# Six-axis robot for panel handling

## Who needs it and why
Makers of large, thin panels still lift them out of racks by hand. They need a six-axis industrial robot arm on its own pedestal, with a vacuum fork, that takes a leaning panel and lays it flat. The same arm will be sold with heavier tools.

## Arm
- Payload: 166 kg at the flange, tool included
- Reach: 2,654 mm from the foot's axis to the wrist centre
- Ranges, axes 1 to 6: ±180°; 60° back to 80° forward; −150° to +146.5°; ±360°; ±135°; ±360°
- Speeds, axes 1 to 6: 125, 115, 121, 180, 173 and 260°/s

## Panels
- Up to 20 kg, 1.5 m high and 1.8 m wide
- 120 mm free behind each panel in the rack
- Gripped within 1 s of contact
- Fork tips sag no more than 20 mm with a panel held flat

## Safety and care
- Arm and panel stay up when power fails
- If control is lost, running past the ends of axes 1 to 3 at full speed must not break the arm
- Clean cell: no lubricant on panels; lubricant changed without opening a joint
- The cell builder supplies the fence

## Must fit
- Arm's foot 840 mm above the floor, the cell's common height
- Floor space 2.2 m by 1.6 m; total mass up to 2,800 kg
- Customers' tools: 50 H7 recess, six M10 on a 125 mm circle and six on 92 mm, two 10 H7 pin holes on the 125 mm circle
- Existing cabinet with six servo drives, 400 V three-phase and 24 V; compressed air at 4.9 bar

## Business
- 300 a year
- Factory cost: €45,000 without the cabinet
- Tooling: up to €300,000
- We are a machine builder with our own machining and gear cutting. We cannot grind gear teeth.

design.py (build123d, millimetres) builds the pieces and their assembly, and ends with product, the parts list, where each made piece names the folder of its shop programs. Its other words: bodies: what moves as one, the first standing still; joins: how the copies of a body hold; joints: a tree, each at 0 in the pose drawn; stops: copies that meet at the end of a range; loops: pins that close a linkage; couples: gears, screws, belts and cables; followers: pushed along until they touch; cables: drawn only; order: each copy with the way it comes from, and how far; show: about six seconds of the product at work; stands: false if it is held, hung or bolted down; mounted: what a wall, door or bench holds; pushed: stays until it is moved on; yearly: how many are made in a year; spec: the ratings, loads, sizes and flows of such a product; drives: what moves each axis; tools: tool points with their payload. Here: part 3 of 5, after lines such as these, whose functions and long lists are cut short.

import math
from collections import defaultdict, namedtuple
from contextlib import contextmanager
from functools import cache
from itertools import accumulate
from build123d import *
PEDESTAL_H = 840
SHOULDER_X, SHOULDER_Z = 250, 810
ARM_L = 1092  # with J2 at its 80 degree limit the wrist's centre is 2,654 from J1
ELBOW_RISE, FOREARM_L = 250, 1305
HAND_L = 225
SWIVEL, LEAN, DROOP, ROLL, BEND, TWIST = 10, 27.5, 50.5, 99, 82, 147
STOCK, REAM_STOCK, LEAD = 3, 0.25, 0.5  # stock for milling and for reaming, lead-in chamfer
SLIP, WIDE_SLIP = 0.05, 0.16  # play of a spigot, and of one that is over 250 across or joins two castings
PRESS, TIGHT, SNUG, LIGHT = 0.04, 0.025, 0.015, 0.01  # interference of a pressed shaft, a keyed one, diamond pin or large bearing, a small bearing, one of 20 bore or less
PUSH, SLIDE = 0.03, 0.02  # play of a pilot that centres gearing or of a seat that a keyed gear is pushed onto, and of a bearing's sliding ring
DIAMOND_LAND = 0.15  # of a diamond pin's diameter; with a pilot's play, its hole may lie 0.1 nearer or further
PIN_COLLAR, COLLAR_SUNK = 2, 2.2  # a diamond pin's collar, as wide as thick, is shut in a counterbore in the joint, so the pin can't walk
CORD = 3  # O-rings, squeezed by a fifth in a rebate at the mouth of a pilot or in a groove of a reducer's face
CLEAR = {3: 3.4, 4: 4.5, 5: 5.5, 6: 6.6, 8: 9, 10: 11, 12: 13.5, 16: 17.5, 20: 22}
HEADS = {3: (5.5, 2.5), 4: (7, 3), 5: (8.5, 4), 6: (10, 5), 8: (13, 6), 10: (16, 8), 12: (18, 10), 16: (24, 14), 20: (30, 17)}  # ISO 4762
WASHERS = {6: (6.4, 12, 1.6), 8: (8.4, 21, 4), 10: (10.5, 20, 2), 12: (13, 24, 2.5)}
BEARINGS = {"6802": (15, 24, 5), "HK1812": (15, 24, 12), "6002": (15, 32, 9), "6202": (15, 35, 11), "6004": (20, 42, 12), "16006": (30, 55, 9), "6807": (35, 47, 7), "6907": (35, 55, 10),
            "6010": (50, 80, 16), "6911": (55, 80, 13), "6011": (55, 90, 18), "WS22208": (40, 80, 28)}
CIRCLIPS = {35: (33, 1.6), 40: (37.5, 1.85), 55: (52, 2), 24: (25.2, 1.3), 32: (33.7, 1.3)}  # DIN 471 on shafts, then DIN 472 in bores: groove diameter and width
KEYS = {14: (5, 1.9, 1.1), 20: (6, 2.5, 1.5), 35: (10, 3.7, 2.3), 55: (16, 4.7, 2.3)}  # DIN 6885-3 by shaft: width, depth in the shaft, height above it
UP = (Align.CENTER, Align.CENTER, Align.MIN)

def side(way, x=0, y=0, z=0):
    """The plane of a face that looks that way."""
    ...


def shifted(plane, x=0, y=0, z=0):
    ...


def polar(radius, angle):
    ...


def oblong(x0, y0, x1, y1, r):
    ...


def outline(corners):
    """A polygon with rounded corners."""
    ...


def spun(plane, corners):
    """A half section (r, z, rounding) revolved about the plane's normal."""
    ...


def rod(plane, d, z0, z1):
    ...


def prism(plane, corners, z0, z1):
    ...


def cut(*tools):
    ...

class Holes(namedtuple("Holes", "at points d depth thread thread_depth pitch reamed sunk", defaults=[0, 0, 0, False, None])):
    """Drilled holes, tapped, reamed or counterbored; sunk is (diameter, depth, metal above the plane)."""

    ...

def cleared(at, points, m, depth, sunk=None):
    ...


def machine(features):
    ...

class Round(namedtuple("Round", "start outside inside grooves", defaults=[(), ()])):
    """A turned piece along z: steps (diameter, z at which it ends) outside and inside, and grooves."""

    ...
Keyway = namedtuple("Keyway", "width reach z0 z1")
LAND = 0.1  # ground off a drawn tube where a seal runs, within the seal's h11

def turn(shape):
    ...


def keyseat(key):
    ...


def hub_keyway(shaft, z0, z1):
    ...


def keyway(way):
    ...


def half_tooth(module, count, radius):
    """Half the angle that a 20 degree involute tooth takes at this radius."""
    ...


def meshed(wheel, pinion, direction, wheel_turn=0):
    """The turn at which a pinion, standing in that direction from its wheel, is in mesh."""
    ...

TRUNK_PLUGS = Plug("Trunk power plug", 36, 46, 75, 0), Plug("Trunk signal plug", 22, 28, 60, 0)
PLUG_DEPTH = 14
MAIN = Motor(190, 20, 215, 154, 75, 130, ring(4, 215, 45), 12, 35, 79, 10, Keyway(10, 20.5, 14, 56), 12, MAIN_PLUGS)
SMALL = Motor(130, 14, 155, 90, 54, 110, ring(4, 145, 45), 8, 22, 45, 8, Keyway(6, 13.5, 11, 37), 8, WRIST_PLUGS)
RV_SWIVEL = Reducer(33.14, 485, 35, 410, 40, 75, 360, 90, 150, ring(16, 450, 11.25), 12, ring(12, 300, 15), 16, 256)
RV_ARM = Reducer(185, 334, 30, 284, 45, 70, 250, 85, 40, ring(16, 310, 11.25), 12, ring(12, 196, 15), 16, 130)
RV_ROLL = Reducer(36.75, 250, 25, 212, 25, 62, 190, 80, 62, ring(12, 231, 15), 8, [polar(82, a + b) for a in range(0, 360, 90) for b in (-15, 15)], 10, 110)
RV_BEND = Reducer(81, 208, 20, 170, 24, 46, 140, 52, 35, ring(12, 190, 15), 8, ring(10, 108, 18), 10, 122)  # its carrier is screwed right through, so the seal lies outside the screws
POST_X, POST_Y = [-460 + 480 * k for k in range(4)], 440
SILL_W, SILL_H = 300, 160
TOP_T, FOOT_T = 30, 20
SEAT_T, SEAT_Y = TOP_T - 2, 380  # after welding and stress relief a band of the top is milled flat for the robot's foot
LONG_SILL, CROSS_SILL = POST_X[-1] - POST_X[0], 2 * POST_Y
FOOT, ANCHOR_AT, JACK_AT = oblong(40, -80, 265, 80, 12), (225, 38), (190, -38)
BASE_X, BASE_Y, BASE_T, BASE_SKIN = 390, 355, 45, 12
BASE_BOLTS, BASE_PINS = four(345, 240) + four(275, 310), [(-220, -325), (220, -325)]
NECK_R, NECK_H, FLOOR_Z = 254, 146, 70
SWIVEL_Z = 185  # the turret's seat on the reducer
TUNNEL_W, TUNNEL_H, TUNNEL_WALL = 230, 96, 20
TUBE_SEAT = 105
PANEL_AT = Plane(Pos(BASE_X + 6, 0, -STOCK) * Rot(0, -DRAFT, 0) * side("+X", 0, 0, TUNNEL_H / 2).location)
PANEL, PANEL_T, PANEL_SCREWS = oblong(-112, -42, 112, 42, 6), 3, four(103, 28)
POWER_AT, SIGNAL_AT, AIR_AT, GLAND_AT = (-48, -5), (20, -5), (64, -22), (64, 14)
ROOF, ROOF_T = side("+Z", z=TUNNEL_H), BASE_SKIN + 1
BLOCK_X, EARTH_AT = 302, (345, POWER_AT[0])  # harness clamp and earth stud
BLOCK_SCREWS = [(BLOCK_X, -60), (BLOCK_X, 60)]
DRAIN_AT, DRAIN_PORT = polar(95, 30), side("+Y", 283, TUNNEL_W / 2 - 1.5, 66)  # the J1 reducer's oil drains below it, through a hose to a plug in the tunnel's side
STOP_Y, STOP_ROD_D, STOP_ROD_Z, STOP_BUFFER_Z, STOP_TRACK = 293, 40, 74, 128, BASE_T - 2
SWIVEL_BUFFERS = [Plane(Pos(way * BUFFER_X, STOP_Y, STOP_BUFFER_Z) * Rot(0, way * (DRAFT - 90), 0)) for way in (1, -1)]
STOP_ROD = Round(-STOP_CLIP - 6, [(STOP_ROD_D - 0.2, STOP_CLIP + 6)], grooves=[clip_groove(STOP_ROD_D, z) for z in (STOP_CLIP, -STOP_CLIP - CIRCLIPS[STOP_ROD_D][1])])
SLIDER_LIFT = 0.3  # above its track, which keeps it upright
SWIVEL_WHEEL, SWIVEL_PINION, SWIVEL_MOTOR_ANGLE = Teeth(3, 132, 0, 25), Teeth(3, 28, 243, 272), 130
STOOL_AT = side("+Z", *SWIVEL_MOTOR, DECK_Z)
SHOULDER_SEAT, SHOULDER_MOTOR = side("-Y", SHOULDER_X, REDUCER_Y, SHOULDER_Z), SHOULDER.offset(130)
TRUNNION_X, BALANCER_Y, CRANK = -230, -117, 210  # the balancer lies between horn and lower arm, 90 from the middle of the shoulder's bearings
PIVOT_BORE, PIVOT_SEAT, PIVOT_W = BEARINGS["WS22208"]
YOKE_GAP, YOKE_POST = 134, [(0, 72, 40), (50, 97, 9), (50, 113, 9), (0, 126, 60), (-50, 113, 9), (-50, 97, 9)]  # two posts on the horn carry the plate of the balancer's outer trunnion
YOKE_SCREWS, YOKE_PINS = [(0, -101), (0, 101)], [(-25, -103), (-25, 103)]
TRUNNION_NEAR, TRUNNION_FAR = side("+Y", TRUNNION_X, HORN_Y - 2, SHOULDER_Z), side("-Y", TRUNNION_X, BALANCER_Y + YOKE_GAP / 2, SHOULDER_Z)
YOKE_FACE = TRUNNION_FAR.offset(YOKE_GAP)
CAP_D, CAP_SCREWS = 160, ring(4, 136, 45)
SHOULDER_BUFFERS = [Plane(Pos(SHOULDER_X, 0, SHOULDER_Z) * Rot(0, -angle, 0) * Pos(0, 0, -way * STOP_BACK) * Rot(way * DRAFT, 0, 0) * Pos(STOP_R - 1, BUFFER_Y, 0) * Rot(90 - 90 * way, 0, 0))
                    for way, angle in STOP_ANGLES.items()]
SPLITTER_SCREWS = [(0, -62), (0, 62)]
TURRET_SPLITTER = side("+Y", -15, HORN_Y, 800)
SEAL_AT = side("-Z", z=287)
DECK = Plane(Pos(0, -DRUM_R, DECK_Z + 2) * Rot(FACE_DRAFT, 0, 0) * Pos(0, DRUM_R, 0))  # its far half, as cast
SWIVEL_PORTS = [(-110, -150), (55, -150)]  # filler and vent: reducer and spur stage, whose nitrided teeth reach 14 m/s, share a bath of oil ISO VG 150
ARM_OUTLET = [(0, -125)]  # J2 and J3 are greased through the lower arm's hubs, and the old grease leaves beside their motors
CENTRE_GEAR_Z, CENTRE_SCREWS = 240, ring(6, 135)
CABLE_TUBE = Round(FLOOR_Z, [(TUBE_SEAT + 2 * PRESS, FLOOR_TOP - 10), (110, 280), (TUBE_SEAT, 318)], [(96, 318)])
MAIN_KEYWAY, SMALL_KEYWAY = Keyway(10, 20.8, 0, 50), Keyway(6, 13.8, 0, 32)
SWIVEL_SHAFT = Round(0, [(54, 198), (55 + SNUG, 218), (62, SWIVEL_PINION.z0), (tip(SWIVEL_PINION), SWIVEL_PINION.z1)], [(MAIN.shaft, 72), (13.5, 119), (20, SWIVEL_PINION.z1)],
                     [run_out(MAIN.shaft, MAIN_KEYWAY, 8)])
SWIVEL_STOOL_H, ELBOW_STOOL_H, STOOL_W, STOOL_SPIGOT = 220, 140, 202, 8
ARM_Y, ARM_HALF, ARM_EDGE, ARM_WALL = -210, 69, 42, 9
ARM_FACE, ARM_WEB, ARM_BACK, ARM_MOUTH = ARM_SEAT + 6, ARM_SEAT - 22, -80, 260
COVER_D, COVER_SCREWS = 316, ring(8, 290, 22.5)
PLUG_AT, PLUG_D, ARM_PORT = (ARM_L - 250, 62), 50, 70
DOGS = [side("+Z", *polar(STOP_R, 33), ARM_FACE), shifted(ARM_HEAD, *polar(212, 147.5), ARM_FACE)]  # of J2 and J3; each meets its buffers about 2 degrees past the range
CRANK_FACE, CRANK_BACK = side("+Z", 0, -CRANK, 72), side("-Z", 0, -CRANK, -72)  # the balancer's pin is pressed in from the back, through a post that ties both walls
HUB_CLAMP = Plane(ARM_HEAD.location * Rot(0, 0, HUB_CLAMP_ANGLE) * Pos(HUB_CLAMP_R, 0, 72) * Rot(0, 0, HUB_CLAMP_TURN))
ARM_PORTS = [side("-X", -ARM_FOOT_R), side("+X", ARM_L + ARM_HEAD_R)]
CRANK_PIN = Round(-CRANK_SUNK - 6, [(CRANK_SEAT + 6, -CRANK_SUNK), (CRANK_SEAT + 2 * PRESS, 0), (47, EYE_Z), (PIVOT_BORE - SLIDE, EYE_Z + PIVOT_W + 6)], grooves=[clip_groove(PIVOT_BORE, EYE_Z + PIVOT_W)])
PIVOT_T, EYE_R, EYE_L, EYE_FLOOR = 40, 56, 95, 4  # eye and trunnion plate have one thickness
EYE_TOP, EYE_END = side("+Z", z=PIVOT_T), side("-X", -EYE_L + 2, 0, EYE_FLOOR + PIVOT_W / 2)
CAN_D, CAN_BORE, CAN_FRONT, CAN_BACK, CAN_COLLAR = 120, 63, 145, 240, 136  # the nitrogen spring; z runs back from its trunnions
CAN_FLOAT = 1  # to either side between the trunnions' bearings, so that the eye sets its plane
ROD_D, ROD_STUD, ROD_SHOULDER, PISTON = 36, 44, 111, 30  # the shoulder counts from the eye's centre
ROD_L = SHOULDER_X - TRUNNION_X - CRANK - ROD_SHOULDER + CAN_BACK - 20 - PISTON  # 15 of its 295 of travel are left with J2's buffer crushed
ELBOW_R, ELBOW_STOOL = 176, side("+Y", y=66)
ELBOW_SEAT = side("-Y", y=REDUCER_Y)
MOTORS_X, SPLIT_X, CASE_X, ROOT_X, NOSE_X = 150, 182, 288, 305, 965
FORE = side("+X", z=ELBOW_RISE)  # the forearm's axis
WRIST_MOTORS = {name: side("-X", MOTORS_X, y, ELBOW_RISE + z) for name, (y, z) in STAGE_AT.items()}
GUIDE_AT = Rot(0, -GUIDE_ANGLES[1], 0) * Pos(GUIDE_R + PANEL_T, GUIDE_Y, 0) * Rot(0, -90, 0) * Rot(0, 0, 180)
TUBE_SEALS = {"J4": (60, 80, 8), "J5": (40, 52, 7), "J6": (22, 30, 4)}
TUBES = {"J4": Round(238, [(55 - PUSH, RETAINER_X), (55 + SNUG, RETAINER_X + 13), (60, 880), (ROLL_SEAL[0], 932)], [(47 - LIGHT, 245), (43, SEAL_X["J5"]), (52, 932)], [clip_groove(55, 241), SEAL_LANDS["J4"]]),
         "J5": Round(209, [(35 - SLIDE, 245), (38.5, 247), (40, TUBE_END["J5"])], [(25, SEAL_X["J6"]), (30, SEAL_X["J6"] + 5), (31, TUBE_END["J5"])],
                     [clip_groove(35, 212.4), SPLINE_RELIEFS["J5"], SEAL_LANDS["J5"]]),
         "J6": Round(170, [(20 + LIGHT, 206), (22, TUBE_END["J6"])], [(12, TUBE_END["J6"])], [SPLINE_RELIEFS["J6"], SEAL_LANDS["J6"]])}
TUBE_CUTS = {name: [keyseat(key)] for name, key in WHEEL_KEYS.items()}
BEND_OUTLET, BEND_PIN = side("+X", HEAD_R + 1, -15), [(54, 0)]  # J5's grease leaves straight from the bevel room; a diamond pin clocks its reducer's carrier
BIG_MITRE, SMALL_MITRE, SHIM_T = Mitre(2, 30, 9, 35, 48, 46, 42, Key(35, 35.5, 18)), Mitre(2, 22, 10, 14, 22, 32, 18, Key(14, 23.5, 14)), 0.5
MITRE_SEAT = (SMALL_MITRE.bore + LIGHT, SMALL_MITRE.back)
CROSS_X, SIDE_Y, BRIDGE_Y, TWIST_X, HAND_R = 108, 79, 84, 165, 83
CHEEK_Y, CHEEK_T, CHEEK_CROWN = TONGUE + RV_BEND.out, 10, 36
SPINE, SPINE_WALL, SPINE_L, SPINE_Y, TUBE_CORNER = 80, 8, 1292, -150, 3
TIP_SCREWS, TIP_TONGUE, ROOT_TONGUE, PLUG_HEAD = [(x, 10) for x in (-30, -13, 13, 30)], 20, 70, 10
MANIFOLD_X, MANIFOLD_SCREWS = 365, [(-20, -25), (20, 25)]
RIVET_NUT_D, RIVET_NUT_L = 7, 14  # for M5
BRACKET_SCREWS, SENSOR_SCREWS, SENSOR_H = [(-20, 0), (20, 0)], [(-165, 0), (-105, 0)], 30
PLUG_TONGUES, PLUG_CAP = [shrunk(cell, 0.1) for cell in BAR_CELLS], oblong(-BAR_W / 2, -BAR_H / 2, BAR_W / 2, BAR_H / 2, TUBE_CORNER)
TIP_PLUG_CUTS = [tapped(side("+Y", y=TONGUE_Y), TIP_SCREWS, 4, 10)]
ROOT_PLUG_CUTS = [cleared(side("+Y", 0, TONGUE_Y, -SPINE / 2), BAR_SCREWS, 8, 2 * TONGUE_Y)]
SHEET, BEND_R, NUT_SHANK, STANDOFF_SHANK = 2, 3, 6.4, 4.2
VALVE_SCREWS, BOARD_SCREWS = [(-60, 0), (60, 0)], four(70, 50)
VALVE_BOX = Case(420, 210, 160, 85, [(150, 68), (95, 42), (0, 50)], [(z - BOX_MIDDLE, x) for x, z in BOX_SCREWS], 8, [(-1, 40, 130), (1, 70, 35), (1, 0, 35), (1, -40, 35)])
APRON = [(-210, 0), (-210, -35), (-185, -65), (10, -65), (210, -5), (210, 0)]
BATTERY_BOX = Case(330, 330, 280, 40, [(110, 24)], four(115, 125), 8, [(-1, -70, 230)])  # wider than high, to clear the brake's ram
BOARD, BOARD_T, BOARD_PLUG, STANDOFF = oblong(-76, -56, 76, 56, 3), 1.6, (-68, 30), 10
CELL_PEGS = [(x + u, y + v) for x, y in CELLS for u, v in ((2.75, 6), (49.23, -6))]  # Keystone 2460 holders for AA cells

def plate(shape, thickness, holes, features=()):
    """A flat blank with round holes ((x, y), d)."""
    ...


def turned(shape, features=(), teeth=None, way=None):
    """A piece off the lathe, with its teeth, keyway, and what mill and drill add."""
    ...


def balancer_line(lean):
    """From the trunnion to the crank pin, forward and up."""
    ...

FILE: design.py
def bar_plug(tongue, features):
    with BuildPart() as part:
        extrude(outline(PLUG_CAP), PLUG_HEAD)
        for corners in PLUG_TONGUES:
            extrude(outline(corners), -tongue)
        machine(features)
    return part.part


def make_bar_tip():
    return bar_plug(TIP_TONGUE, TIP_PLUG_CUTS)


def make_bar_root():
    return bar_plug(ROOT_TONGUE, ROOT_PLUG_CUTS)


# ================================================================ boxes
def channel(plane, width, height, length):
    """A sheet bent to a U, by its outside sizes; its floor lies on the plane's x axis."""
    w, r = width / 2, BEND_R + SHEET
    section = [(-w, height), (-w, 0, r), (w, 0, r), (w, height), (w - SHEET, height), (w - SHEET, SHEET, BEND_R), (SHEET - w, SHEET, BEND_R), (SHEET - w, height)]
    return prism(plane, section, -length / 2, length / 2)


def lid_screws(case):
    return [side(way, end * x, y * case.width / 2, z) for way, y in (("+Y", 1), ("-Y", -1)) for x, z in case.screws for end in ((-1, 1) if x else (1,))]


def tray_cuts(case):
    floor = side("+Z", z=SHEET)
    inside = Holes(floor, VALVE_SCREWS, NUT_SHANK, SHEET + 1) if case is VALVE_BOX else Holes(floor, BOARD_SCREWS, STANDOFF_SHANK, SHEET + 1)
    return [cleared(floor, case.floor_holes, case.floor_screw, SHEET), inside, *[Holes(at, [(0, 0)], NUT_SHANK, SHEET + 1) for at in lid_screws(case)],
            *[Holes(at, [(0, 0)], 20.5, SHEET + 1) for at in box_ports(case)]]


def box_ports(case):
    return [side("+X" if way > 0 else "-X", way * case.length / 2, y, z) for way, y, z in case.ports]


def tray(case):
    corner = 2 * (BEND_R + SHEET)
    with BuildPart() as part:
        add(channel(Plane.XZ, case.length, case.height - SHEET - 0.5, case.width - corner))
        add(channel(Plane.YZ, case.width, case.lip, case.length - corner))
        machine(tray_cuts(case))
    return part.part


def lid(case, apron=None):
    """It hangs over its tray, and is drawn in the tray's frame."""
    top = Plane((0, 0, case.height), x_dir=(0, -1, 0), z_dir=(1, 0, 0))
    with BuildPart() as part:
        add(channel(top, case.width + 2 * SHEET, case.height, case.length))
        if apron:
            add(prism(side("-Y", y=case.width / 2), apron, -SHEET, 0))
        for at in lid_screws(case):
            cut(rod(at, CLEAR[5] + 0.5, -1, SHEET + 1))
    return part.part


def make_valve_box():
    return tray(VALVE_BOX)


def make_valve_box_cover():
    return lid(VALVE_BOX, APRON)


def make_battery_box():
    return tray(BATTERY_BOX)


def make_battery_box_cover():
    return lid(BATTERY_BOX)


def make_battery_board():
    return plate(outline(BOARD), BOARD_T, [(at, 3.2) for at in BOARD_SCREWS] + [(at, 2.64) for at in CELL_PEGS])


# ================================================================ bought parts, to their catalogue sizes
TEE_REACH, TEE_RISE, BULKHEAD_L, CLAMP_STUD, LOOP_CLAMP = 22, 13, 11, 9, 36
SPLITTER_W, SPLITTER_L, EARTH_L = 62, 100, 22
Splitter = namedtuple("Splitter", "height sockets")
LOW_SPLITTER = Splitter(100, [side("+Y", 0, SPLITTER_L / 2, z) for z in (38, 82)])
HIGH_SPLITTER = Splitter(60, [side("-X", -SPLITTER_W / 2, y, z) for y, z in ((-22, 32), (20, 22))])
# A trunk runs from a place on the base's panel through one in the cable tube
# Beyond the shoulder they are separate 8 mm robot cables: two in parallel for J3, one each for J4, J5, J6 and the brakes, and two for signals.
Trunk = namedtuple("Trunk", "panel tube cables")
LOW_TRUNKS = [Trunk((POWER_AT[0] - 11, POWER_AT[1]), (0, -36), [(20, 0, 0)]), Trunk((SIGNAL_AT[0] - 7, SIGNAL_AT[1]), (-30, 6), [(12, 0, 0)])]
HIGH_TRUNKS = [Trunk((POWER_AT[0] + 13, POWER_AT[1]), (0, -13), [(8, across, along + 4 * (across == 0)) for across in (-7, 0, 7) for along in (-5, 3)]),
               Trunk((SIGNAL_AT[0] + 7, SIGNAL_AT[1]), (0, 18), [(8, -7, 0), (8, 7, 0)]), Trunk(AIR_AT, (0, 32), [(12, 0, 0)])]
BUNDLE, BUNDLE_T = (-7, 4, 11.5), 22  # where power, signal and air lie along the width of their flat bundle, and its thickness


def revolved(corners, *holes):
    with BuildPart() as part:
        revolve(Plane.XZ * outline(corners), Axis.Z)
        if holes:
            cut(*holes)
    return part.part


def make_ring(bore, outside, width):
    """Seals, bushes, shims and washers."""
    return revolved(oblong(bore / 2, 0, outside / 2, width, 0))


def make_tube_seal(axis):
    bore, outside, width = TUBE_SEALS[axis]
    return make_ring(bore - LAND, outside, width)


def make_sealing_cap():
    return revolved(oblong(0, 0, TUBES["J6"].inside[0][0] / 2, 6, 0), rod(Plane.XY, 8, 0, 4))


def make_circlip(d):
    groove, width = CIRCLIPS[d]
    return revolved(oblong(groove / 2, 0, d / 2 + (3.5 if groove < d else -2), width - 0.1, 0), prism(Plane.XY, oblong(0, -1.5, d, 1.5, 0), 0, width))


def make_screw(m, length):
    head, key = HEADS[m]
    with BuildPart() as part:
        revolve(Plane.XZ * outline([(0, -length), (m / 2 - 0.4, -length), (m / 2, 0.4 - length), (m / 2, 0), (head / 2, 0), (head / 2, 0.9 * m), (head / 2 - 0.1 * m, m), (0, m)]), Axis.Z)
        with BuildSketch(Plane.XY.offset(m)):
            RegularPolygon(key / 2, 6, major_radius=False)
        extrude(amount=-0.55 * m, mode=Mode.SUBTRACT)
    return part.part


def make_dowel(d, length):
    return turned(Round(0, [(d, length)]))


def make_diamond_pin(d, length):
    """Its round half is pressed in up to the collar. The other is relieved to two lands on the y axis, so it locates along y and leaves x free."""
    r, land = d / 2, DIAMOND_LAND * d / 2
    with BuildPart() as part:
        turn(Round(0, [(d + TIGHT, length / 2), (d + 2 * PIN_COLLAR, length / 2 + PIN_COLLAR), (d - PUSH, length)]))
        with BuildSketch(Plane.XY.offset(length)):
            Circle(d)
            cut(outline([(0.8 * r, 0), (land, r), (-land, r), (-0.8 * r, 0), (-land, -r), (land, -r)]))
        extrude(amount=PIN_COLLAR - length / 2, mode=Mode.SUBTRACT)
    return part.part


def make_o_ring(bore):
    with BuildPart() as part:
        Torus((bore + CORD) / 2, CORD / 2)
    return part.part


def make_bearing(kind, half):
    d, outside, width = BEARINGS[kind]
    rim, gap = (d / 2, 0) if half == "inner" else (outside / 2, 0.05)
    race, track = (d / 2 + share * (outside - d) + gap for share in (0.18, 0.12))
    z0, z1 = 0.35 * width + gap, 0.65 * width - gap
    return revolved([(rim, 0), (race, 0), (race, z0), (track, z0), (track, z1), (race, z1), (race, width), (rim, width)])


def make_key(key):
    width, depth, height = KEYS[key.shaft]
    with BuildPart() as part:
        with BuildSketch(Plane.XY.offset(-depth)):
            SlotOverall(key.length, width, rotation=90)
        extrude(amount=depth + height)
    return part.part


def make_mitre_gear(gear):
    """One of a pair of equal bevel gears, its apex at the origin and a tooth on +x."""
    m, r, bore = gear.module, gear.module * gear.count / 2, (gear.bore - SNUG) / 2
    cone, virtual, s = r * math.sqrt(2), gear.count * math.sqrt(2), math.sqrt(0.5)
    k = 1 - gear.face / cone
    back_cone = lambda height: (r + height * s, r - height * s)
    crest, root, heel = back_cone(m), back_cone(-1.4 * m), back_cone(0.2 * m)
    topped = heel[0], crest[1] * heel[0] / crest[0]  # the teeth's outer corners are turned off
    front, back = math.ceil(k * root[1] - 1), gear.back - SHIM_T
    flank = [polar(cone + h * m, 180 / virtual - half_tooth(m, virtual, cone + h * m)) for h in (-1.25, -0.6, 0, 0.6, 1.2)]
    gap = [Vector(back_cone(u - cone)[0], way * v, back_cone(u - cone)[1]) for way in (1, -1) for u, v in flank[::way]]
    with BuildPart() as part:
        revolve(Plane.XZ * outline([(bore, front), (k * root[0] - 1, front), (k * root[0], k * root[1]), (k * crest[0], k * crest[1]), topped, heel, root, (gear.hub / 2, root[1]),
                                    (gear.hub / 2, back - 1), (gear.shim_d / 2, back), (bore, back)]), Axis.Z)
        tooth_gap = Solid.make_loft([Wire.make_polygon([p * f for p in gap]) for f in (k - 0.02, 1.02)], True)
        cut(*[Rot(0, 0, 360 * (n + 0.5) / gear.count) * tooth_gap for n in range(gear.count)])
        cut(keyway(hub_keyway(gear.bore, 0, back)))
    return part.part


def socket_holes(sockets, kinds):
    return [rod(at, plug.socket, -PLUG_DEPTH, 0) for at, plug in zip(sockets, kinds)]


def motor_sockets(motor):
    """Where the power plug and the encoder plug sit; a motor's shaft points to -z."""
    if motor is SMALL:
        return [side("+Z", 0, y, motor.body + motor.cap) for y in (-22, 26)]
    return [side("+X", motor.square / 2 - 8, y, motor.body + motor.cap / 2 - 4) for y in (-26, 36)]


def make_motor(motor, portion):
    """An AC servo motor: housing with its stator, rotor, holding brake, encoder, and the cap with both sockets."""
    half, s, bore = motor.square / 2, motor.shaft / 2, 0.27 * motor.square
    brake_z, cap_r = motor.body - 45, motor.cap_d / 2
    with BuildPart() as part:
        if portion == "stator":
            extrude(outline(oblong(-half, -half, half, half, 12)), motor.flange)
            h, c = half - 3, 0.52 * half
            extrude(outline([(x, y, 6) for x, y in ((h, -c), (h, c), (c, h), (-c, h), (-h, c), (-h, -c), (-c, -h), (c, -h))]), motor.body - 30)
            add(prism(Plane.XY, [(1.02 * x, 1.02 * y, 6) for x, y in ((h, -c), (h, c), (c, h), (-c, h), (-h, c), (-h, -c), (-c, -h), (c, -h))], motor.body - 30, motor.body))
            add(rod(Plane.XY, motor.pilot - PUSH, -6, 0))
            for at in motor.bolts:
                cut(rod(side("+Z", *at), CLEAR[motor.screw], -1, motor.flange), rod(side("+Z", *at), HEADS[motor.screw][0] + 6, motor.flange, motor.body))
            cut(rod(Plane.XY, 2 * s + 10.1, -6, 25), rod(Plane.XY, 2 * bore, 25, brake_z - 12), rod(Plane.XY, 20.1, 25, brake_z), rod(Plane.XY, 2 * cap_r - 10, brake_z, motor.body))
        elif portion == "rotor":
            revolve(Plane.XZ * outline([(0, -motor.shaft_l), (s - 1, -motor.shaft_l), (s - 0.01, 1 - motor.shaft_l), (s - 0.01, -motor.collar), (s + 5, -motor.collar), (s + 5, 25.1), (bore - 1, 25.1),
                                        (bore - 1, brake_z - 12.1), (10, brake_z - 12.1), (10, motor.body + 25), (0, motor.body + 25)]), Axis.Z)
            add(keyway(Keyway(motor.key.width - 0.02, motor.key.reach, -motor.key.z1, -motor.key.z0)))
            cut(rod(Plane.XY, motor.end_screw, -motor.shaft_l, 2.5 * motor.end_screw - motor.shaft_l))
        elif portion == "brake":
            add(spun(Plane.XY, oblong(10.2, brake_z, cap_r - 5, motor.body, 0)))
        elif portion == "encoder":
            add(spun(Plane.XY, [(10.2, motor.body), (30, motor.body), (30, motor.body + 34), (0, motor.body + 34), (0, motor.body + 26), (10.2, motor.body + 26)]))
        else:
            add(spun(Plane.XY, [(0, motor.body), (cap_r + 4, motor.body), (cap_r + 4, motor.body + 5), (cap_r, motor.body + 5), (cap_r - 2, motor.body + motor.cap, 8), (0, motor.body + motor.cap)]))
            if motor is MAIN:
                add(prism(Plane.XY, oblong(0, -0.78 * cap_r, half - 8, 0.78 * cap_r, 4), motor.body + 6, motor.body + motor.cap - 12))
            cut(rod(Plane.XY, 2 * cap_r - 10, motor.body, motor.body + motor.cap - 5), *socket_holes(motor_sockets(motor), motor.plugs))
    return part.part


def make_reducer(rv, portion):
    r, c0, c1, play = rv.out_d / 2, 4 - rv.back, rv.front - 8, WIDE_SLIP if rv is RV_SWIVEL else PUSH
    holes = lambda points, d, z0, z1: [rod(side("+Z", *at), d, z0, z1) for at in points]
    if portion == "case":
        body = rv.body_d / 2 - play / 2
        section = [(r + 0.05, -rv.back), (body - 1, -rv.back), (body, 1 - rv.back), (body, 0), (rv.flange_d / 2, 0), (rv.flange_d / 2, rv.flange), (body, rv.flange), (body, rv.front - 1),
                   (body - 1, rv.front), (r + 0.05, rv.front), (r + 0.05, c1 + 0.05), (r + 4.05, c1 + 0.05), (r + 4.05, c0 - 0.05), (r + 0.05, c0 - 0.05)]
        return revolved(section, *holes(rv.case_bolts, rv.case_screw if rv is RV_BEND else CLEAR[rv.case_screw], 0, rv.flange))
    r, h = r - play / 2, rv.hole / 2 + 0.05
    nose = [(35 - PUSH / 2, rv.out), (35 - PUSH / 2, rv.out + 5), (h, rv.out + 5)] if rv is RV_BEND else [(h, rv.out)]
    section = [(h, -rv.back), (r, -rv.back), (r, c0), (r + 4, c0), (r + 4, c1), (r, c1), (r, rv.out - 1), (r - 1, rv.out), *nose, (h, 10.05), (h + 4, 10.05), (h + 4, -0.05), (h, -0.05)]
    groove = spun(Plane.XY, oblong(rv.face_seal / 2, rv.out - 0.8 * CORD, rv.face_seal / 2 + 1.3 * CORD, rv.out, 0))
    if rv is RV_BEND:  # screwed right through
        return revolved(section, groove, *holes(rv.out_bolts, CLEAR[rv.out_screw], -rv.back + 12, rv.out), *holes(rv.out_bolts, 18, -rv.back, -rv.back + 12), *holes(BEND_PIN, 10, rv.out - 15, rv.out))
    return revolved(section, groove, *holes(rv.out_bolts, rv.out_screw, rv.out - 2.2 * rv.out_screw, rv.out))


def make_reducer_input(rv, motor_z=0):
    """The input gear that comes with the reducer; its teeth, at the collar, aren't drawn. motor_z: from the case's seat back to the motor's."""
    h = rv.hole / 2
    collar = [(h, 0), (h + 4, 0), (h + 4, 10), (h, 10)]
    with BuildPart() as part:
        if rv is RV_SWIVEL:
            top = SWIVEL_Z - CENTRE_GEAR_Z - 4
            add(spun(Plane.XY, [(59, top), (h - SLIP / 2, top), (h - SLIP / 2, -41), (h, -41), *collar, (h, 50), (59, 50)]))
            cut(*[rod(side("+Z", *at), 8, top, top + 20) for at in CENTRE_SCREWS])
        elif rv is RV_ARM:
            end = MAIN.collar - motor_z
            neck, seat = -rv.back - 5, (55 + SNUG) / 2
            add(spun(Plane.XY, [(MAIN.shaft / 2, end), (27, end), (27, neck - 55), (seat, neck - 54), (seat, neck), (h, neck), *collar, (h, 40), (0, 40), (0, end + 72), (MAIN.shaft / 2, end + 72)]))
            cut(keyway(MAIN_KEYWAY._replace(z0=end, z1=end + MAIN_KEYWAY.z1)))
        elif rv is RV_ROLL:
            add(spun(Plane.XY, [(22, -66), (26 - SLIP / 2, -66), (26 - SLIP / 2, -32), (h, -32), *collar, (h, 40), (22, 40)]))
            add(prism(Plane.XY, oblong(25, -3.98, 29, 3.98, 0), -58, -36))
        elif rv is RV_BEND:
            apex, seat = CHEEK_Y, (BIG_MITRE.bore + LIGHT) / 2
            add(spun(Plane.XY, [(0, -15), (h, -15), *collar, (h, rv.out + 6), (20, rv.out + 6), (20, apex - BIG_MITRE.back), (seat, apex - BIG_MITRE.back), (seat, apex - 25), (0, apex - 25)]))
            machine([keyseat(BIG_MITRE.key._replace(z=apex - BIG_MITRE.key.z))])
        else:
            apex, seat, journal = CROSS_X - TWIST_X, MITRE_SEAT[0] / 2, (30 + LIGHT) / 2
            shoulder = apex + SMALL_MITRE.back
            add(spun(Plane.XY, [(0, apex + 15), (seat, apex + 15), (seat, shoulder), (journal, shoulder), (journal, shoulder + 9), (17, shoulder + 9), (17, -rv.back - 0.2), (h, -rv.back - 0.2),
                                *collar, (h, 25), (0, 25)]))
            machine([keyseat(SMALL_MITRE.key._replace(z=apex + SMALL_MITRE.key.z))])
    return part.part


def make_plug(plug):
    """A keyed round plug with its coupling ring; the cable leaves an angled one along +y."""
    r, top = plug.d / 2, plug.rise + 0.5 * plug.d if plug.rise else plug.length
    with BuildPart() as part:
        add(spun(Plane.XY, [(0, -PLUG_DEPTH), (plug.socket / 2, -PLUG_DEPTH), (plug.socket / 2, 0), (r, 0), (r, 15), (r - 2, 15), (r - 2, top, r / 3), (0, top)]))
        if plug.rise:
            add(rod(side("+Y", z=plug.rise), 0.65 * plug.d, 0, plug.length))
    return part.part


def make_bulkhead(d, length, bore=0):
    """A socket, coupling or gland whose thread passes a sheet that lies below z = 0."""
    with BuildPart() as part:
        add(spun(Plane.XY, [(0, -BULKHEAD_L), (d / 2, -BULKHEAD_L), (d / 2, 1), (d / 2 + 1, 1), (d / 2 + 1, length, 2), (0, length)]))
        with BuildSketch():
            RegularPolygon(d / 2 + 3, 6, major_radius=False)
        extrude(amount=5)
        cut(rod(Plane.XY, bore or d - 6, -BULKHEAD_L if bore else 6, length))
    return part.part


def make_gland_nut(d):
    return make_nut(d, d + 6, 5)


def make_balancer_cylinder():
    """The collar round its middle carries two trunnions."""
    r, gland, bore, shoulder = CAN_D / 2, ROD_D / 2 + 0.05, CAN_BORE / 2 + 0.05, YOKE_GAP / 2 - CAN_FLOAT
    pin, end = (PIVOT_BORE - SLIDE) / 2, shoulder + PIVOT_W + 1
    with BuildPart() as part:
        revolve(Plane.XZ * outline([(gland, -CAN_FRONT), (r, -CAN_FRONT, 12), (r, CAN_BACK, 20), (0, CAN_BACK), (0, CAN_BACK - 15), (bore, CAN_BACK - 15), (bore, 40 - CAN_FRONT), (gland, 40 - CAN_FRONT)]), Axis.Z)
        add(spun(Plane.XY, oblong(r - 5, -28, CAN_COLLAR / 2, 28, 0)) & prism(Plane.XY, oblong(-r - 2, -CAN_COLLAR, r + 2, CAN_COLLAR, 0), -30, 30))
        add([spun(side(way), [(0, r - 5), (23.5, r - 5), (23.5, shoulder), (pin, shoulder), (pin, end - 1), (pin - 1, end), (0, end)]) for way in ("+X", "-X")])
    return part.part


def make_balancer_rod():
    return revolved([(0, -ROD_STUD), (12, -ROD_STUD), (12, 0), (ROD_D / 2, 0), (ROD_D / 2, ROD_L), (CAN_BORE / 2, ROD_L), (CAN_BORE / 2, ROD_L + PISTON), (0, ROD_L + PISTON)])


def make_nut(m, flats, height):
    with BuildPart() as part:
        with BuildSketch():
            RegularPolygon(flats / 2, 6, major_radius=False)
            Circle(m / 2, mode=Mode.SUBTRACT)
        extrude(amount=height)
    return part.part


def make_fitting(kind, tube=6):
    """Small parts with an M10 x 1 stud and a hexagon."""
    shapes = {"nipple": [(3.5, 5), (2.5, 10), (3.3, 12, 1), (2, 15), (0, 15)], "plug": [(0, 5)], "tee": [(5, 5), (5, 20, 2), (0, 20)], "elbow": [(6.5, 5), (6.5, 21, 2), (0, 21)],
              "cup": [(8, 5), (9, 12), (20, 15), (14, 19), (38, 27), (38, 29), (12, 22), (0, 22)]}
    with BuildPart() as part:
        revolve(Plane.XZ * outline([(0, -7), (5, -7), (5, 4), *shapes[kind]]), Axis.Z)
        with BuildSketch():
            RegularPolygon(7, 6, major_radius=False)
        extrude(amount=5)
        if kind in ("tee", "elbow"):
            back = -TEE_REACH * (kind == "tee")
            add(rod(side("+Y", z=TEE_RISE), tube + 5, back, TEE_REACH))
            cut(rod(side("+Y", z=TEE_RISE), tube + 0.2, back - 3, TEE_REACH))
        if kind in ("tee", "elbow", "cup"):
            cut(rod(Plane.XY, tube / 2, -7, 23 if kind == "cup" else TEE_RISE))
    return part.part


def make_flush_plug():
    with BuildPart() as part:
        add(rod(Plane.XY, 10, -8, 0))
        with BuildSketch():
            RegularPolygon(2.5, 6, major_radius=False)
        extrude(amount=-4, mode=Mode.SUBTRACT)
    return part.part


def make_clamp(bore, stud=CLAMP_STUD):
    """A hinged ring clamp on an M8 stud, which is closed round hoses or harness; they pass along y."""
    with BuildPart() as part:
        add(spun(Plane.XY, [(0, -stud), (4, -stud), (4, 0), (9, 0), (9, 14), (0, 14)]))
        add(rod(side("+Y", z=clamp_rise(bore)), bore + 12, -12, 12))
        cut(rod(side("+Y", z=clamp_rise(bore)), bore, -12, 12))
    return part.part


def clamp_rise(bore):
    return bore / 2 + 14


def make_trunk_clamp():
    """A split block, closed round the trunks, takes their pull off the sockets; it is drawn in the base's frame."""
    top = TUNNEL_H - ROOF_T
    with BuildPart() as part:
        add(prism(Plane.XY, oblong(BLOCK_X - 10, -84, BLOCK_X + 10, 84, 4), 6, top))
        cut(*[rod(shifted(PANEL_AT, u + along, v + across), d, -130, 0) for (u, v), _, cables in LOW_TRUNKS + HIGH_TRUNKS[1:] for d, across, along in cables])
        cut(rod(shifted(PANEL_AT, *HIGH_TRUNKS[0].panel), 25.5, -130, 0), *[rod(side("+Z", *at), 6, top - 15, top) for at in BLOCK_SCREWS])
    return part.part


def make_clamping_grommet():
    """Split, it grips the harness in a port of the lower arm."""
    r, bore = ARM_PORT / 2, LOOP_CLAMP / 2
    return revolved([(bore, -22), (r - 2, -22), (r + 1, -18), (r + 1, 0), (r + 6, 0), (r + 6, 5, 3), (bore, 5)])


def make_edge_guard():
    """It is stretched over the cable tube's mouth."""
    bore, r = CABLE_TUBE.inside[0][0] / 2, TUBE_SEAT / 2
    return revolved([(bore, 0), (r - 1.3, 0), (r - 1.3, -7), (r + 3, -7), (r + 3, 6, 3), (bore, 6, 4)])


def make_earth_stud():
    """The protective conductor ends below the roof, the cell's bonding strap above it."""
    with BuildPart() as part:
        add(rod(Plane.XY, 8, -EARTH_L, 14))
        with BuildSketch():
            RegularPolygon(6.5, 6, major_radius=False)
        extrude(amount=10)
    return part.part


def make_panel_earth_stud():
    return revolved(oblong(0, -18, 2.5, 0, 0))


def make_rivet_nut():
    """Flush, and closed at its end. The collar that it throws up inside the tube is left out"""
    return revolved(oblong(0, -RIVET_NUT_L, RIVET_NUT_D / 2, 0, 0), rod(Plane.XY, 5, 2 - RIVET_NUT_L, 0))


def make_splitter(splitter):
    """The moulded block into which two trunks are plugged, and from which the motors' leads branch."""
    with BuildPart() as part:
        Box(SPLITTER_W, SPLITTER_L, splitter.height, align=UP)
        fillet(part.edges().filter_by(Axis.Z), 8)
        with BuildSketch():
            SlotOverall(148, 24, rotation=90)
            with Locations(*SPLITTER_SCREWS):
                Circle(CLEAR[6] / 2, mode=Mode.SUBTRACT)
        extrude(amount=6)
        cut(*socket_holes(splitter.sockets, TRUNK_PLUGS))
    return part.part


def make_ejector():
    with BuildPart() as part:
        Box(100, 150, 55, align=UP)
        with BuildSketch():
            SlotOverall(140, 20)
            with Locations(*VALVE_SCREWS):
                Circle(CLEAR[5] / 2, mode=Mode.SUBTRACT)
        extrude(amount=6)
    return part.part


def make_manifold():
    with BuildPart() as part:
        Box(60, 66, 22, align=UP)
        with Locations(*MANIFOLD_SCREWS):
            Hole(CLEAR[5] / 2)
    return part.part


def make_edge_sensor():
    """It finds the panel's upper edge."""
    with BuildPart() as part:
        extrude(outline(oblong(-180, -18, -90, 50, 4)), SENSOR_H)
        add(rod(side("+Z", -165, 43), 12, -6, 0))
        with Locations(*SENSOR_SCREWS):
            Hole(CLEAR[4] / 2)
    return part.part


def make_press_nut():
    """Self-clinching, M5; the sheet lies below z = 0."""
    return revolved([(2.5, 0.1 - SHEET), (NUT_SHANK / 2, 0.1 - SHEET), (NUT_SHANK / 2, 0), (4.4, 0), (4.4, 4), (2.5, 4)])


def make_standoff():
    with BuildPart() as part:
        with BuildSketch():
            RegularPolygon(2.75, 6, major_radius=False)
        extrude(amount=STANDOFF)
        add(rod(Plane.XY, STANDOFF_SHANK, -SHEET, 0))
        cut(rod(Plane.XY, 3, STANDOFF - 7, STANDOFF))
    return part.part


def make_buffer(buffer):
    r, length = buffer.d / 2, buffer.length
    return revolved([(0, -14), (5, -14), (5, 0), (r, 0), (r, 6), (r - 2, length, 5), (0, length)])


def make_core_plug():
    return revolved([(0, -8), (PLUG_D / 2, -8), (PLUG_D / 2, 0), (PLUG_D / 2 + 6, 0), (PLUG_D / 2 + 5, 4, 2), (0, 5)])


def make_tube_cap():
    with BuildPart() as part:
        inside = SPINE / 2 - SPINE_WALL
        extrude(outline(oblong(-SPINE / 2, -SPINE / 2, SPINE / 2, SPINE / 2, TUBE_CORNER)), 4)
        extrude(outline(oblong(-inside, -inside, inside, inside, 2)), -10)
    return part.part


def make_anchor():
    """What stands above the floor."""
    with BuildPart() as part:
        add(spun(Plane.XY, [(0, -FOOT_T), (10, -FOOT_T), (10, 0), (18.5, 0), (18.5, 3), (10, 3), (10, 32, 1), (0, 32)]))
        with BuildSketch(Plane.XY.offset(3)):
            RegularPolygon(15, 6, major_radius=False)
        extrude(amount=18)
    return part.part


# ================================================================ the links' frames in the pose
STAND = Pos(0, 0, PEDESTAL_H)
TURRET = STAND * Rot(0, 0, 180 + SWIVEL)
LOWER = TURRET * Pos(SHOULDER_X, 0, SHOULDER_Z) * Rot(0, LEAN - 90, 0)
ARM = LOWER * Pos(0, ARM_Y, 0) * Rot(-90, 0, 0)
ELBOW = LOWER * Pos(ARM_L, 0, 0) * Rot(0, 90 - LEAN + DROOP, 0)
CENTRE = ELBOW * Pos(FOREARM_L, 0, ELBOW_RISE)
WRIST = CENTRE * Rot(ROLL, 0, 0)
HAND = WRIST * Rot(0, BEND, 0)
TOOL = HAND * Pos(HAND_L, 0, 0) * Rot(TWIST, 0, 0) * side("+X").location
BALANCER = TURRET * Pos(TRUNNION_X, BALANCER_Y, SHOULDER_Z) * Rot(0, -math.degrees(math.atan2(*balancer_line(LEAN)[::-1])), 0)

# ================================================================ assembly: every copy with its place and body, in the order of fitting
# All screws are of class 12.9 and go in with threadlocker, pipe threads with sealant
PLACES, BODIES, JOINS, STEPS, SCREWS = defaultdict(list), defaultdict(list), [], [[]], set()
OUT, IN, FLIP = (0, 0, 1), (0, 0, -1), Rot(180, 0, 0)


def on(frame, plane, z=0, turn=0):
    return frame * plane.location * Pos(0, 0, z) * Rot(0, 0, turn)


def up(at, z):
    return at * Pos(0, 0, z)


def point(at, *xyz):
    return [round(v, 3) for v in (at * Pos(*(xyz or (0, 0, 0)))).position]


def heading(at, way=OUT):
    return [round(v, 6) for v in ((at * Pos(*way)).position - at.position).normalized()]


def place(name, body, at):
    PLACES[name].append(at)
    BODIES[body].append(f"{name}-{len(PLACES[name])}")
    return BODIES[body][-1]


def put(names, at, way=OUT, travel=150):
    STEPS[-1].append({"put": names, "from": heading(at, way), "travel": travel} if STEPS[-1] else {"put": names})


def fit(name, body, at, way=OUT, travel=150, points=((0, 0),), **joined):
    """One step: copies at these points of a face, each joined as the keywords say (press="Base-1")."""
    names = [place(name, body, at * Pos(*p)) for p in points]
    JOINS.extend([copy, other, how] for copy in names for how, other in joined.items())
    put(names, at, way, travel)
    return names[-1]


@contextmanager
def group(name, at, way=OUT, travel=400):
    STEPS.append([])
    yield
    steps = STEPS.pop()
    STEPS[-1].append({"group": name, "steps": steps})
    put(["@" + name], at, way, travel)


def screws(m, length, body, at, points=((0, 0),)):
    SCREWS.add((m, length))
    return fit(f"Screw M{m}x{length}", body, at, OUT, length + 10, points)


def screws_on_washers(m, length, body, at, points=((0, 0),)):
    fit(f"Washer M{m}", body, at, OUT, 20, points)
    screws(m, length, body, up(at, WASHERS[m][2]), points)


def diamond_pin(size, body, at, hole, centre, seat, travel=30):
    """It clocks a piece about the dowel or pilot at centre; a keyed punch presses it in with its lands square to the line between them."""
    angle = math.degrees(math.atan2(hole[1] - centre[1], hole[0] - centre[0]))
    fit(f"Diamond pin {size}", body, at * Pos(*hole) * Rot(0, 0, angle), travel=travel, press=seat)


def dowel_pair(size, body, at, holes, seat, travel=30):
    fit(f"Dowel {size}", body, at, travel=travel, points=holes[:1], press=seat)
    diamond_pin(size, body, at, holes[1], holes[0], seat, travel)


def o_ring(bore, body, at):
    fit(f"O-ring {bore}", body, up(at, -0.4 * CORD), travel=60)


def face_seal(rv, body, seat):
    o_ring(rv.face_seal, body, up(seat, rv.out))


def bearing(kind, at, turning, shaft, fixed, seat, way=OUT, travel=120):
    """It is pressed onto the shaft or into the seat that is named, by that ring; where None stands, the ring slides."""
    rings = [place(f"Bearing {kind} inner", turning, at), place(f"Bearing {kind} outer", fixed, at)]
    JOINS.extend([ring_, other, "press"] for ring_, other in zip(rings, (shaft, seat)) if other)
    put(rings, at, way, travel)
    return rings[0]


def by_way_of(*moves):
    """The last step comes in by several straight moves (direction, length), listed from its place outward."""
    STEPS[-1][-1] = {"put": STEPS[-1][-1]["put"], "path": [[length * v for v in way] for way, length in moves]}


def key(size, body, shaft_at, away=0):
    at, (width, depth, _) = on(shaft_at, side("+X", size.shaft / 2, 0, size.z)), KEYS[size.shaft]
    fit(f"Key {width}x{size.length}", body, at, travel=12)
    if away:
        by_way_of((heading(at), depth + 0.5), (heading(shaft_at), away))


def circlip(groove, body, shaft_at, way=OUT, travel=60):
    """It lies against what it holds."""
    fit(f"Circlip {groove.seat}", body, up(shaft_at, groove.z + 0.1 * (way == IN)), way, travel)


def mitre(gear, body, at, shaft, away=0):
    """Shim, key and bevel gear."""
    fit(f"Shim {gear.bore}", body, up(at, gear.back - SHIM_T), IN, 40)
    key(gear.key, body, at, away)
    fit(f"{'Large' if gear is BIG_MITRE else 'Small'} mitre gear", body, at, IN, press=shaft)


def reducer(size, at, fixed, turning, turn, input_name, input_body, input_turn=0):
    return [place(f"{size} reducer case", fixed, at), place(f"{size} reducer carrier", turning, at * Rot(0, 0, turn)), place(input_name, input_body, at * Rot(0, 0, input_turn))]


def motor(size, axis, body, at, rotor_at):
    MOTORS[axis] = [place(f"{size} motor {p}", f"{axis} rotor" if p == "rotor" else body, rotor_at if p == "rotor" else at) for p in MOTOR_PORTIONS]
    return MOTORS[axis]

def plugs(name, kinds, sockets, body, at, holder, turn=0):
    """Each is pushed in, then locked by its coupling ring"""
    PLUGS[name] = [(plug, on(at, socket, turn=turn)) for plug, socket in zip(kinds, sockets)]
    for plug, plug_at in PLUGS[name]:
        fit(plug.name, body, plug_at, travel=PLUG_DEPTH + 15, press=holder)


def grease(body, at, points):
    for name, p in zip(("Grease nipple", "Vent plug"), points):
        fit(name, body, at * Pos(*p), travel=20)


def mated(first, second, gear):
    """The turn that brings the second of a bevel pair into mesh."""
    angles = [math.degrees(math.atan2(*heading(a.inverse() * b)[1::-1])) for a, b in ((first, second), (second, first))]
    return sum(angles) - 180 / gear.count


def arm_cover(x):
    at = on(ARM, side("-Z", x, 0, ARM_BACK))
    cover = fit("Arm cover", "lower arm", at)
    screws(10, 16, "lower arm", up(at, PANEL_T), COVER_SCREWS)
    fit("Core plug", "lower arm", up(at, PANEL_T), travel=20, press=cover)


def nutted_box(case, name, body, at):
    box = fit(name, body, at)
    for screw_at in lid_screws(case):
        fit("Press nut", body, on(at, screw_at, -SHEET) * FLIP, travel=20, press=box)


def close_box(case, name, body, at):
    for port in box_ports(case):
        fit("Box gland", body, on(at, port), travel=30)
        fit("Gland nut 20", body, on(at, port, -SHEET) * FLIP, travel=20)
    fit(f"{name} cover", body, at, travel=case.height + 80)
    for screw_at in lid_screws(case):
        screws(5, 10, body, on(at, screw_at, SHEET))


MOTORS, PLUGS, MOTOR_PORTIONS = {}, {}, ("stator", "rotor", "brake", "encoder", "cap")

# The pedestal is MIG welded and stress relieved, its seat is milled and drilled, and then it is painted and anchored.
MIDDLE_X, SILL_Z = (POST_X[0] + POST_X[-1]) / 2, FOOT_T + SILL_H / 2
SILLS = [("Long sill", Pos(MIDDLE_X, -POST_Y, SILL_Z), LONG_SILL), ("Cross sill", Pos(POST_X[-1], 0, SILL_Z) * Rot(0, 0, 90), CROSS_SILL),
         ("Long sill", Pos(MIDDLE_X, POST_Y, SILL_Z) * Rot(0, 0, 180), LONG_SILL), ("Cross sill", Pos(POST_X[0], 0, SILL_Z) * Rot(0, 0, 270), CROSS_SILL)]
sills = [fit(name, "ground", at, travel=250) for name, at, _ in SILLS]
JOINS.extend([a, b, "weld"] for a, b in zip(sills, sills[1:] + sills[:1]))
for name, (_, at, length) in zip(sills, SILLS):
    for x in ((-length / 2, length / 2) if length == LONG_SILL else (-380, 0, 380)):
        fit("Foot", "ground", at * Pos(x, 0, -SILL_Z) * Rot(0, 0, -90), (1, 0, 0), 300, weld=name)
for name, (_, at, length) in zip(sills, SILLS):
    bays = 3 if length == LONG_SILL else 2
    for k in range(bays):
        JOINS.append([fit("Post", "ground", at * Pos(length * (k / bays - 0.5), 0, SILL_H / 2) * Rot(0, 0, 90), weld=name), "Pedestal top-1", "weld"])
fit("Pedestal top", "ground", up(STAND, -SEAT_T))
for at in PLACES["Foot"]:
    screws(20, 40, "ground", up(at, 40), [JACK_AT])
    fit("Floor anchor", "ground", up(at, FOOT_T), travel=40, points=[ANCHOR_AT])
fit("Dowel 16x60", "ground", up(STAND, -18), travel=40, points=BASE_PINS[:1], press="Pedestal top-1")
diamond_pin("16x36", "ground", up(STAND, -18), BASE_PINS[1], BASE_PINS[0], "Pedestal top-1")

# J1: turret, reducer and base are joined upside down, then set on the pedestal.
J1_SEAT = on(TURRET, side("-Z", z=SWIVEL_Z))
SLIDER_AT, STOP_ROD_AT = STAND * Pos(0, STOP_Y, STOP_TRACK + SLIDER_LIFT), on(STAND, side("+X", 0, STOP_Y, STOP_ROD_Z))
DRAINS = [on(STAND, side("-Z", *DRAIN_AT, FLOOR_Z - STOCK), turn=-120), on(STAND, DRAIN_PORT, -TUNNEL_WALL - 0.6, 180) * FLIP]
with group("swivel unit", STAND):
    fit("Turret", "turret", TURRET)
    fit("Lip seal", "turret", on(TURRET, SEAL_AT, -12), travel=200, press="Turret-1")
    o_ring(RV_SWIVEL.body_d, "turret", J1_SEAT)
    with group("J1 gearing", J1_SEAT, travel=250):
        put(reducer("J1", J1_SEAT, "turret", "ground", SWIVEL, "J1 input sleeve", "J1 input"), J1_SEAT)
        fit("Centre gear", "J1 input", up(TURRET, CENTRE_GEAR_Z))
        screws(8, 25, "J1 input", up(TURRET, CENTRE_GEAR_Z + 13), CENTRE_SCREWS)
    screws(12, 55, "turret", up(J1_SEAT, RV_SWIVEL.flange), RV_SWIVEL.case_bolts)
    face_seal(RV_SWIVEL, "ground", J1_SEAT)
    with group("base with tube", STAND, IN):
        fit("Base", "ground", STAND)
        fit("Cable tube", "ground", STAND, press="Base-1")
        for at in SWIVEL_BUFFERS:
            fit("Stop buffer", "ground", on(STAND, at), travel=30)
        fit("Stop slider", "J1 stop", SLIDER_AT)
        fit("Stop rod", "ground", STOP_ROD_AT, travel=550)
        for groove, way in zip(STOP_ROD.grooves, (OUT, IN)):
            circlip(groove, "ground", STOP_ROD_AT, way, 20)
        for at in DRAINS:
            fit("Drain elbow", "ground", at, travel=20)
        fit("Vent plug", "ground", on(STAND, DRAIN_PORT), travel=20)
    screws(16, 55, "ground", on(STAND, side("-Z", z=FLOOR_Z)), RV_SWIVEL.out_bolts)
fit("Edge guard", "ground", up(STAND, CABLE_TUBE.outside[-1][1]), travel=30, press="Cable tube-1")
for corner in range(4):
    screws(20, 70, "ground", up(STAND, BASE_T - 2), BASE_BOLTS[corner::4])

# J2 and the lower arm
J2_SEAT, J2_MOTOR = on(TURRET, SHOULDER_SEAT), on(TURRET, SHOULDER_MOTOR, turn=90)
o_ring(RV_ARM.body_d, "turret", J2_SEAT)
put(reducer("Arm", J2_SEAT, "turret", "lower arm", 90 - LEAN, "J2 input gear", "J2 rotor"), J2_SEAT, travel=250)
screws(12, 50, "turret", up(J2_SEAT, RV_ARM.flange), RV_ARM.case_bolts)
o_ring(MAIN.pilot, "turret", J2_MOTOR)
fit("Vent plug", "turret", on(TURRET, SHOULDER_MOTOR), travel=20, points=ARM_OUTLET)
put(motor("Main", "J2", "turret", J2_MOTOR, on(TURRET, SHOULDER_MOTOR)), J2_MOTOR)
screws(12, 40, "turret", up(J2_MOTOR, MAIN.flange), MAIN.bolts)
face_seal(RV_ARM, "lower arm", J2_SEAT)
for at in SHOULDER_BUFFERS:
    fit("Stop buffer", "turret", on(TURRET, at), travel=30)

# The balancer is pinned empty and charged afterwards. At full reach it takes 4,900 N m, half of the load, off the shoulder's drive.
# Stretched out with 166 kg, the shoulder's main bearings carry a tilt of 2.2 kN m at rest, 5.6 at J1's rated torque and 10.8 at its peak; they allow 11, and 22 in an emergency stop.
PIN_AT, CAN_AT, EYE_AT = on(ARM, CRANK_FACE), on(BALANCER, side("-X")), on(BALANCER, side("+Y", math.hypot(*balancer_line(LEAN))))
ROD_AT, YOKE_AT = on(EYE_AT, side("-X"), ROD_SHOULDER), on(TURRET, YOKE_FACE)
bearing("WS22208", on(TURRET, TRUNNION_FAR, -PIVOT_W), "balancer", None, "turret", "Turret-1")
with group("balancer unit", YOKE_AT):
    put([place("Balancer cylinder", "balancer", CAN_AT), place("Balancer rod", "balancer rod", ROD_AT)], CAN_AT)
    fit("Rod nut", "balancer rod", on(EYE_AT, side("-X", EYE_END.origin.X)), IN, 60)
    with group("eye with bearing", ROD_AT, IN, 60):
        fit("Balancer eye", "balancer rod", up(EYE_AT, -EYE_END.origin.Z))
        eye_ring = bearing("WS22208", up(EYE_AT, -PIVOT_W / 2), "lower arm", None, "balancer rod", "Balancer eye-1")
dowel_pair("10x30", "turret", up(YOKE_AT, -15), YOKE_PINS, "Turret-1")
with group("trunnion plate with bearing", YOKE_AT):
    fit("Trunnion plate", "turret", YOKE_AT)
    bearing("WS22208", YOKE_AT, "balancer", None, "turret", "Trunnion plate-1", IN)
screws(16, 70, "turret", up(YOKE_AT, PIVOT_T), YOKE_SCREWS)
with group("lower arm with dogs", ARM, IN):
    fit("Lower arm", "lower arm", ARM)
    for at in DOGS:
        fit("Stop dog", "lower arm", on(ARM, at), press="Lower arm-1")
    fit("Loop clamp", "lower arm", on(ARM, HUB_CLAMP), travel=60)
    fit("Grease nipple", "lower arm", on(ARM, side("-Z", z=ARM_WEB - STOCK)), travel=200, points=[(0, 0), (ARM_L, 0)])
    fit("Core plug", "lower arm", ARM * Pos(*PLUG_AT, 72), travel=30, press="Lower arm-1")
    for at in ARM_PORTS:
        fit("Clamping grommet", "lower arm", on(ARM, at), travel=30, press="Lower arm-1")
screws(16, 50, "lower arm", on(ARM, side("-Z", z=ARM_WEB)), RV_ARM.out_bolts)
fit("Crank pin", "lower arm", PIN_AT, IN, 200, press="Lower arm-1", glue=eye_ring)  # retaining compound on the bearing's sliding seat
circlip(CRANK_PIN.grooves[0], "lower arm", PIN_AT, travel=12)
arm_cover(0)
fit("Trunnion cap", "turret", on(TURRET, TRUNNION_NEAR))
screws(6, 12, "turret", on(TURRET, TRUNNION_NEAR, PANEL_T), CAP_SCREWS)

# The J1 motor covers the trunnion's cap, so it follows the balancer.
fit("Harness splitter", "turret", on(TURRET, TURRET_SPLITTER))
screws(6, 16, "turret", on(TURRET, TURRET_SPLITTER, 6), SPLITTER_SCREWS)
plugs("turret", TRUNK_PLUGS, LOW_SPLITTER.sockets, "turret", on(TURRET, TURRET_SPLITTER), "Harness splitter-1")
J1_STOOL = on(TURRET, STOOL_AT)
J1_MOTOR = on(TURRET, STOOL_AT, SWIVEL_STOOL_H, 90)
J1_ROTOR = on(TURRET, STOOL_AT, SWIVEL_STOOL_H, meshed(SWIVEL_WHEEL, SWIVEL_PINION, SWIVEL_MOTOR_ANGLE))
o_ring(MAIN.pilot, "turret", J1_STOOL)
with group("J1 drive", J1_STOOL, travel=500):
    fit("J1 motor stool", "turret", J1_STOOL)
    with group("J1 pinion with bearing", J1_STOOL, IN, 260):
        fit("J1 pinion", "J1 rotor", up(J1_ROTOR * FLIP, MAIN.collar))
        bearing("6011", up(J1_STOOL, -STOOL_SPIGOT), "J1 rotor", "J1 pinion-1", "turret", None, travel=240)
    o_ring(MAIN.pilot, "turret", J1_MOTOR)
    put(motor("Main", "J1", "turret", J1_MOTOR, J1_ROTOR), J1_MOTOR)
    screws(12, 75, "J1 rotor", up(J1_ROTOR * FLIP, MAIN.collar + SWIVEL_SHAFT.inside[1][1]))
screws(12, 260, "turret", up(J1_MOTOR, MAIN.flange), MAIN.bolts)
fit("Vent plug", "turret", on(TURRET, DECK), travel=20, points=SWIVEL_PORTS)

# The upper arm is built on the bench: forearm, shafts and gears first, then the elbow with its four motors.
AXIS, J4_SEAT, J3_SEAT, J3_STOOL = on(ELBOW, FORE), on(ELBOW, FORE, NOSE_X), on(ELBOW, ELBOW_SEAT), on(ELBOW, ELBOW_STOOL)
J3_MOTOR = on(ELBOW, ELBOW_STOOL, ELBOW_STOOL_H, 270)
WRIST_MOTOR_AT = {axis: on(ELBOW, at, turn=90) for axis, at in WRIST_MOTORS.items()}
GUIDE = ELBOW * GUIDE_AT
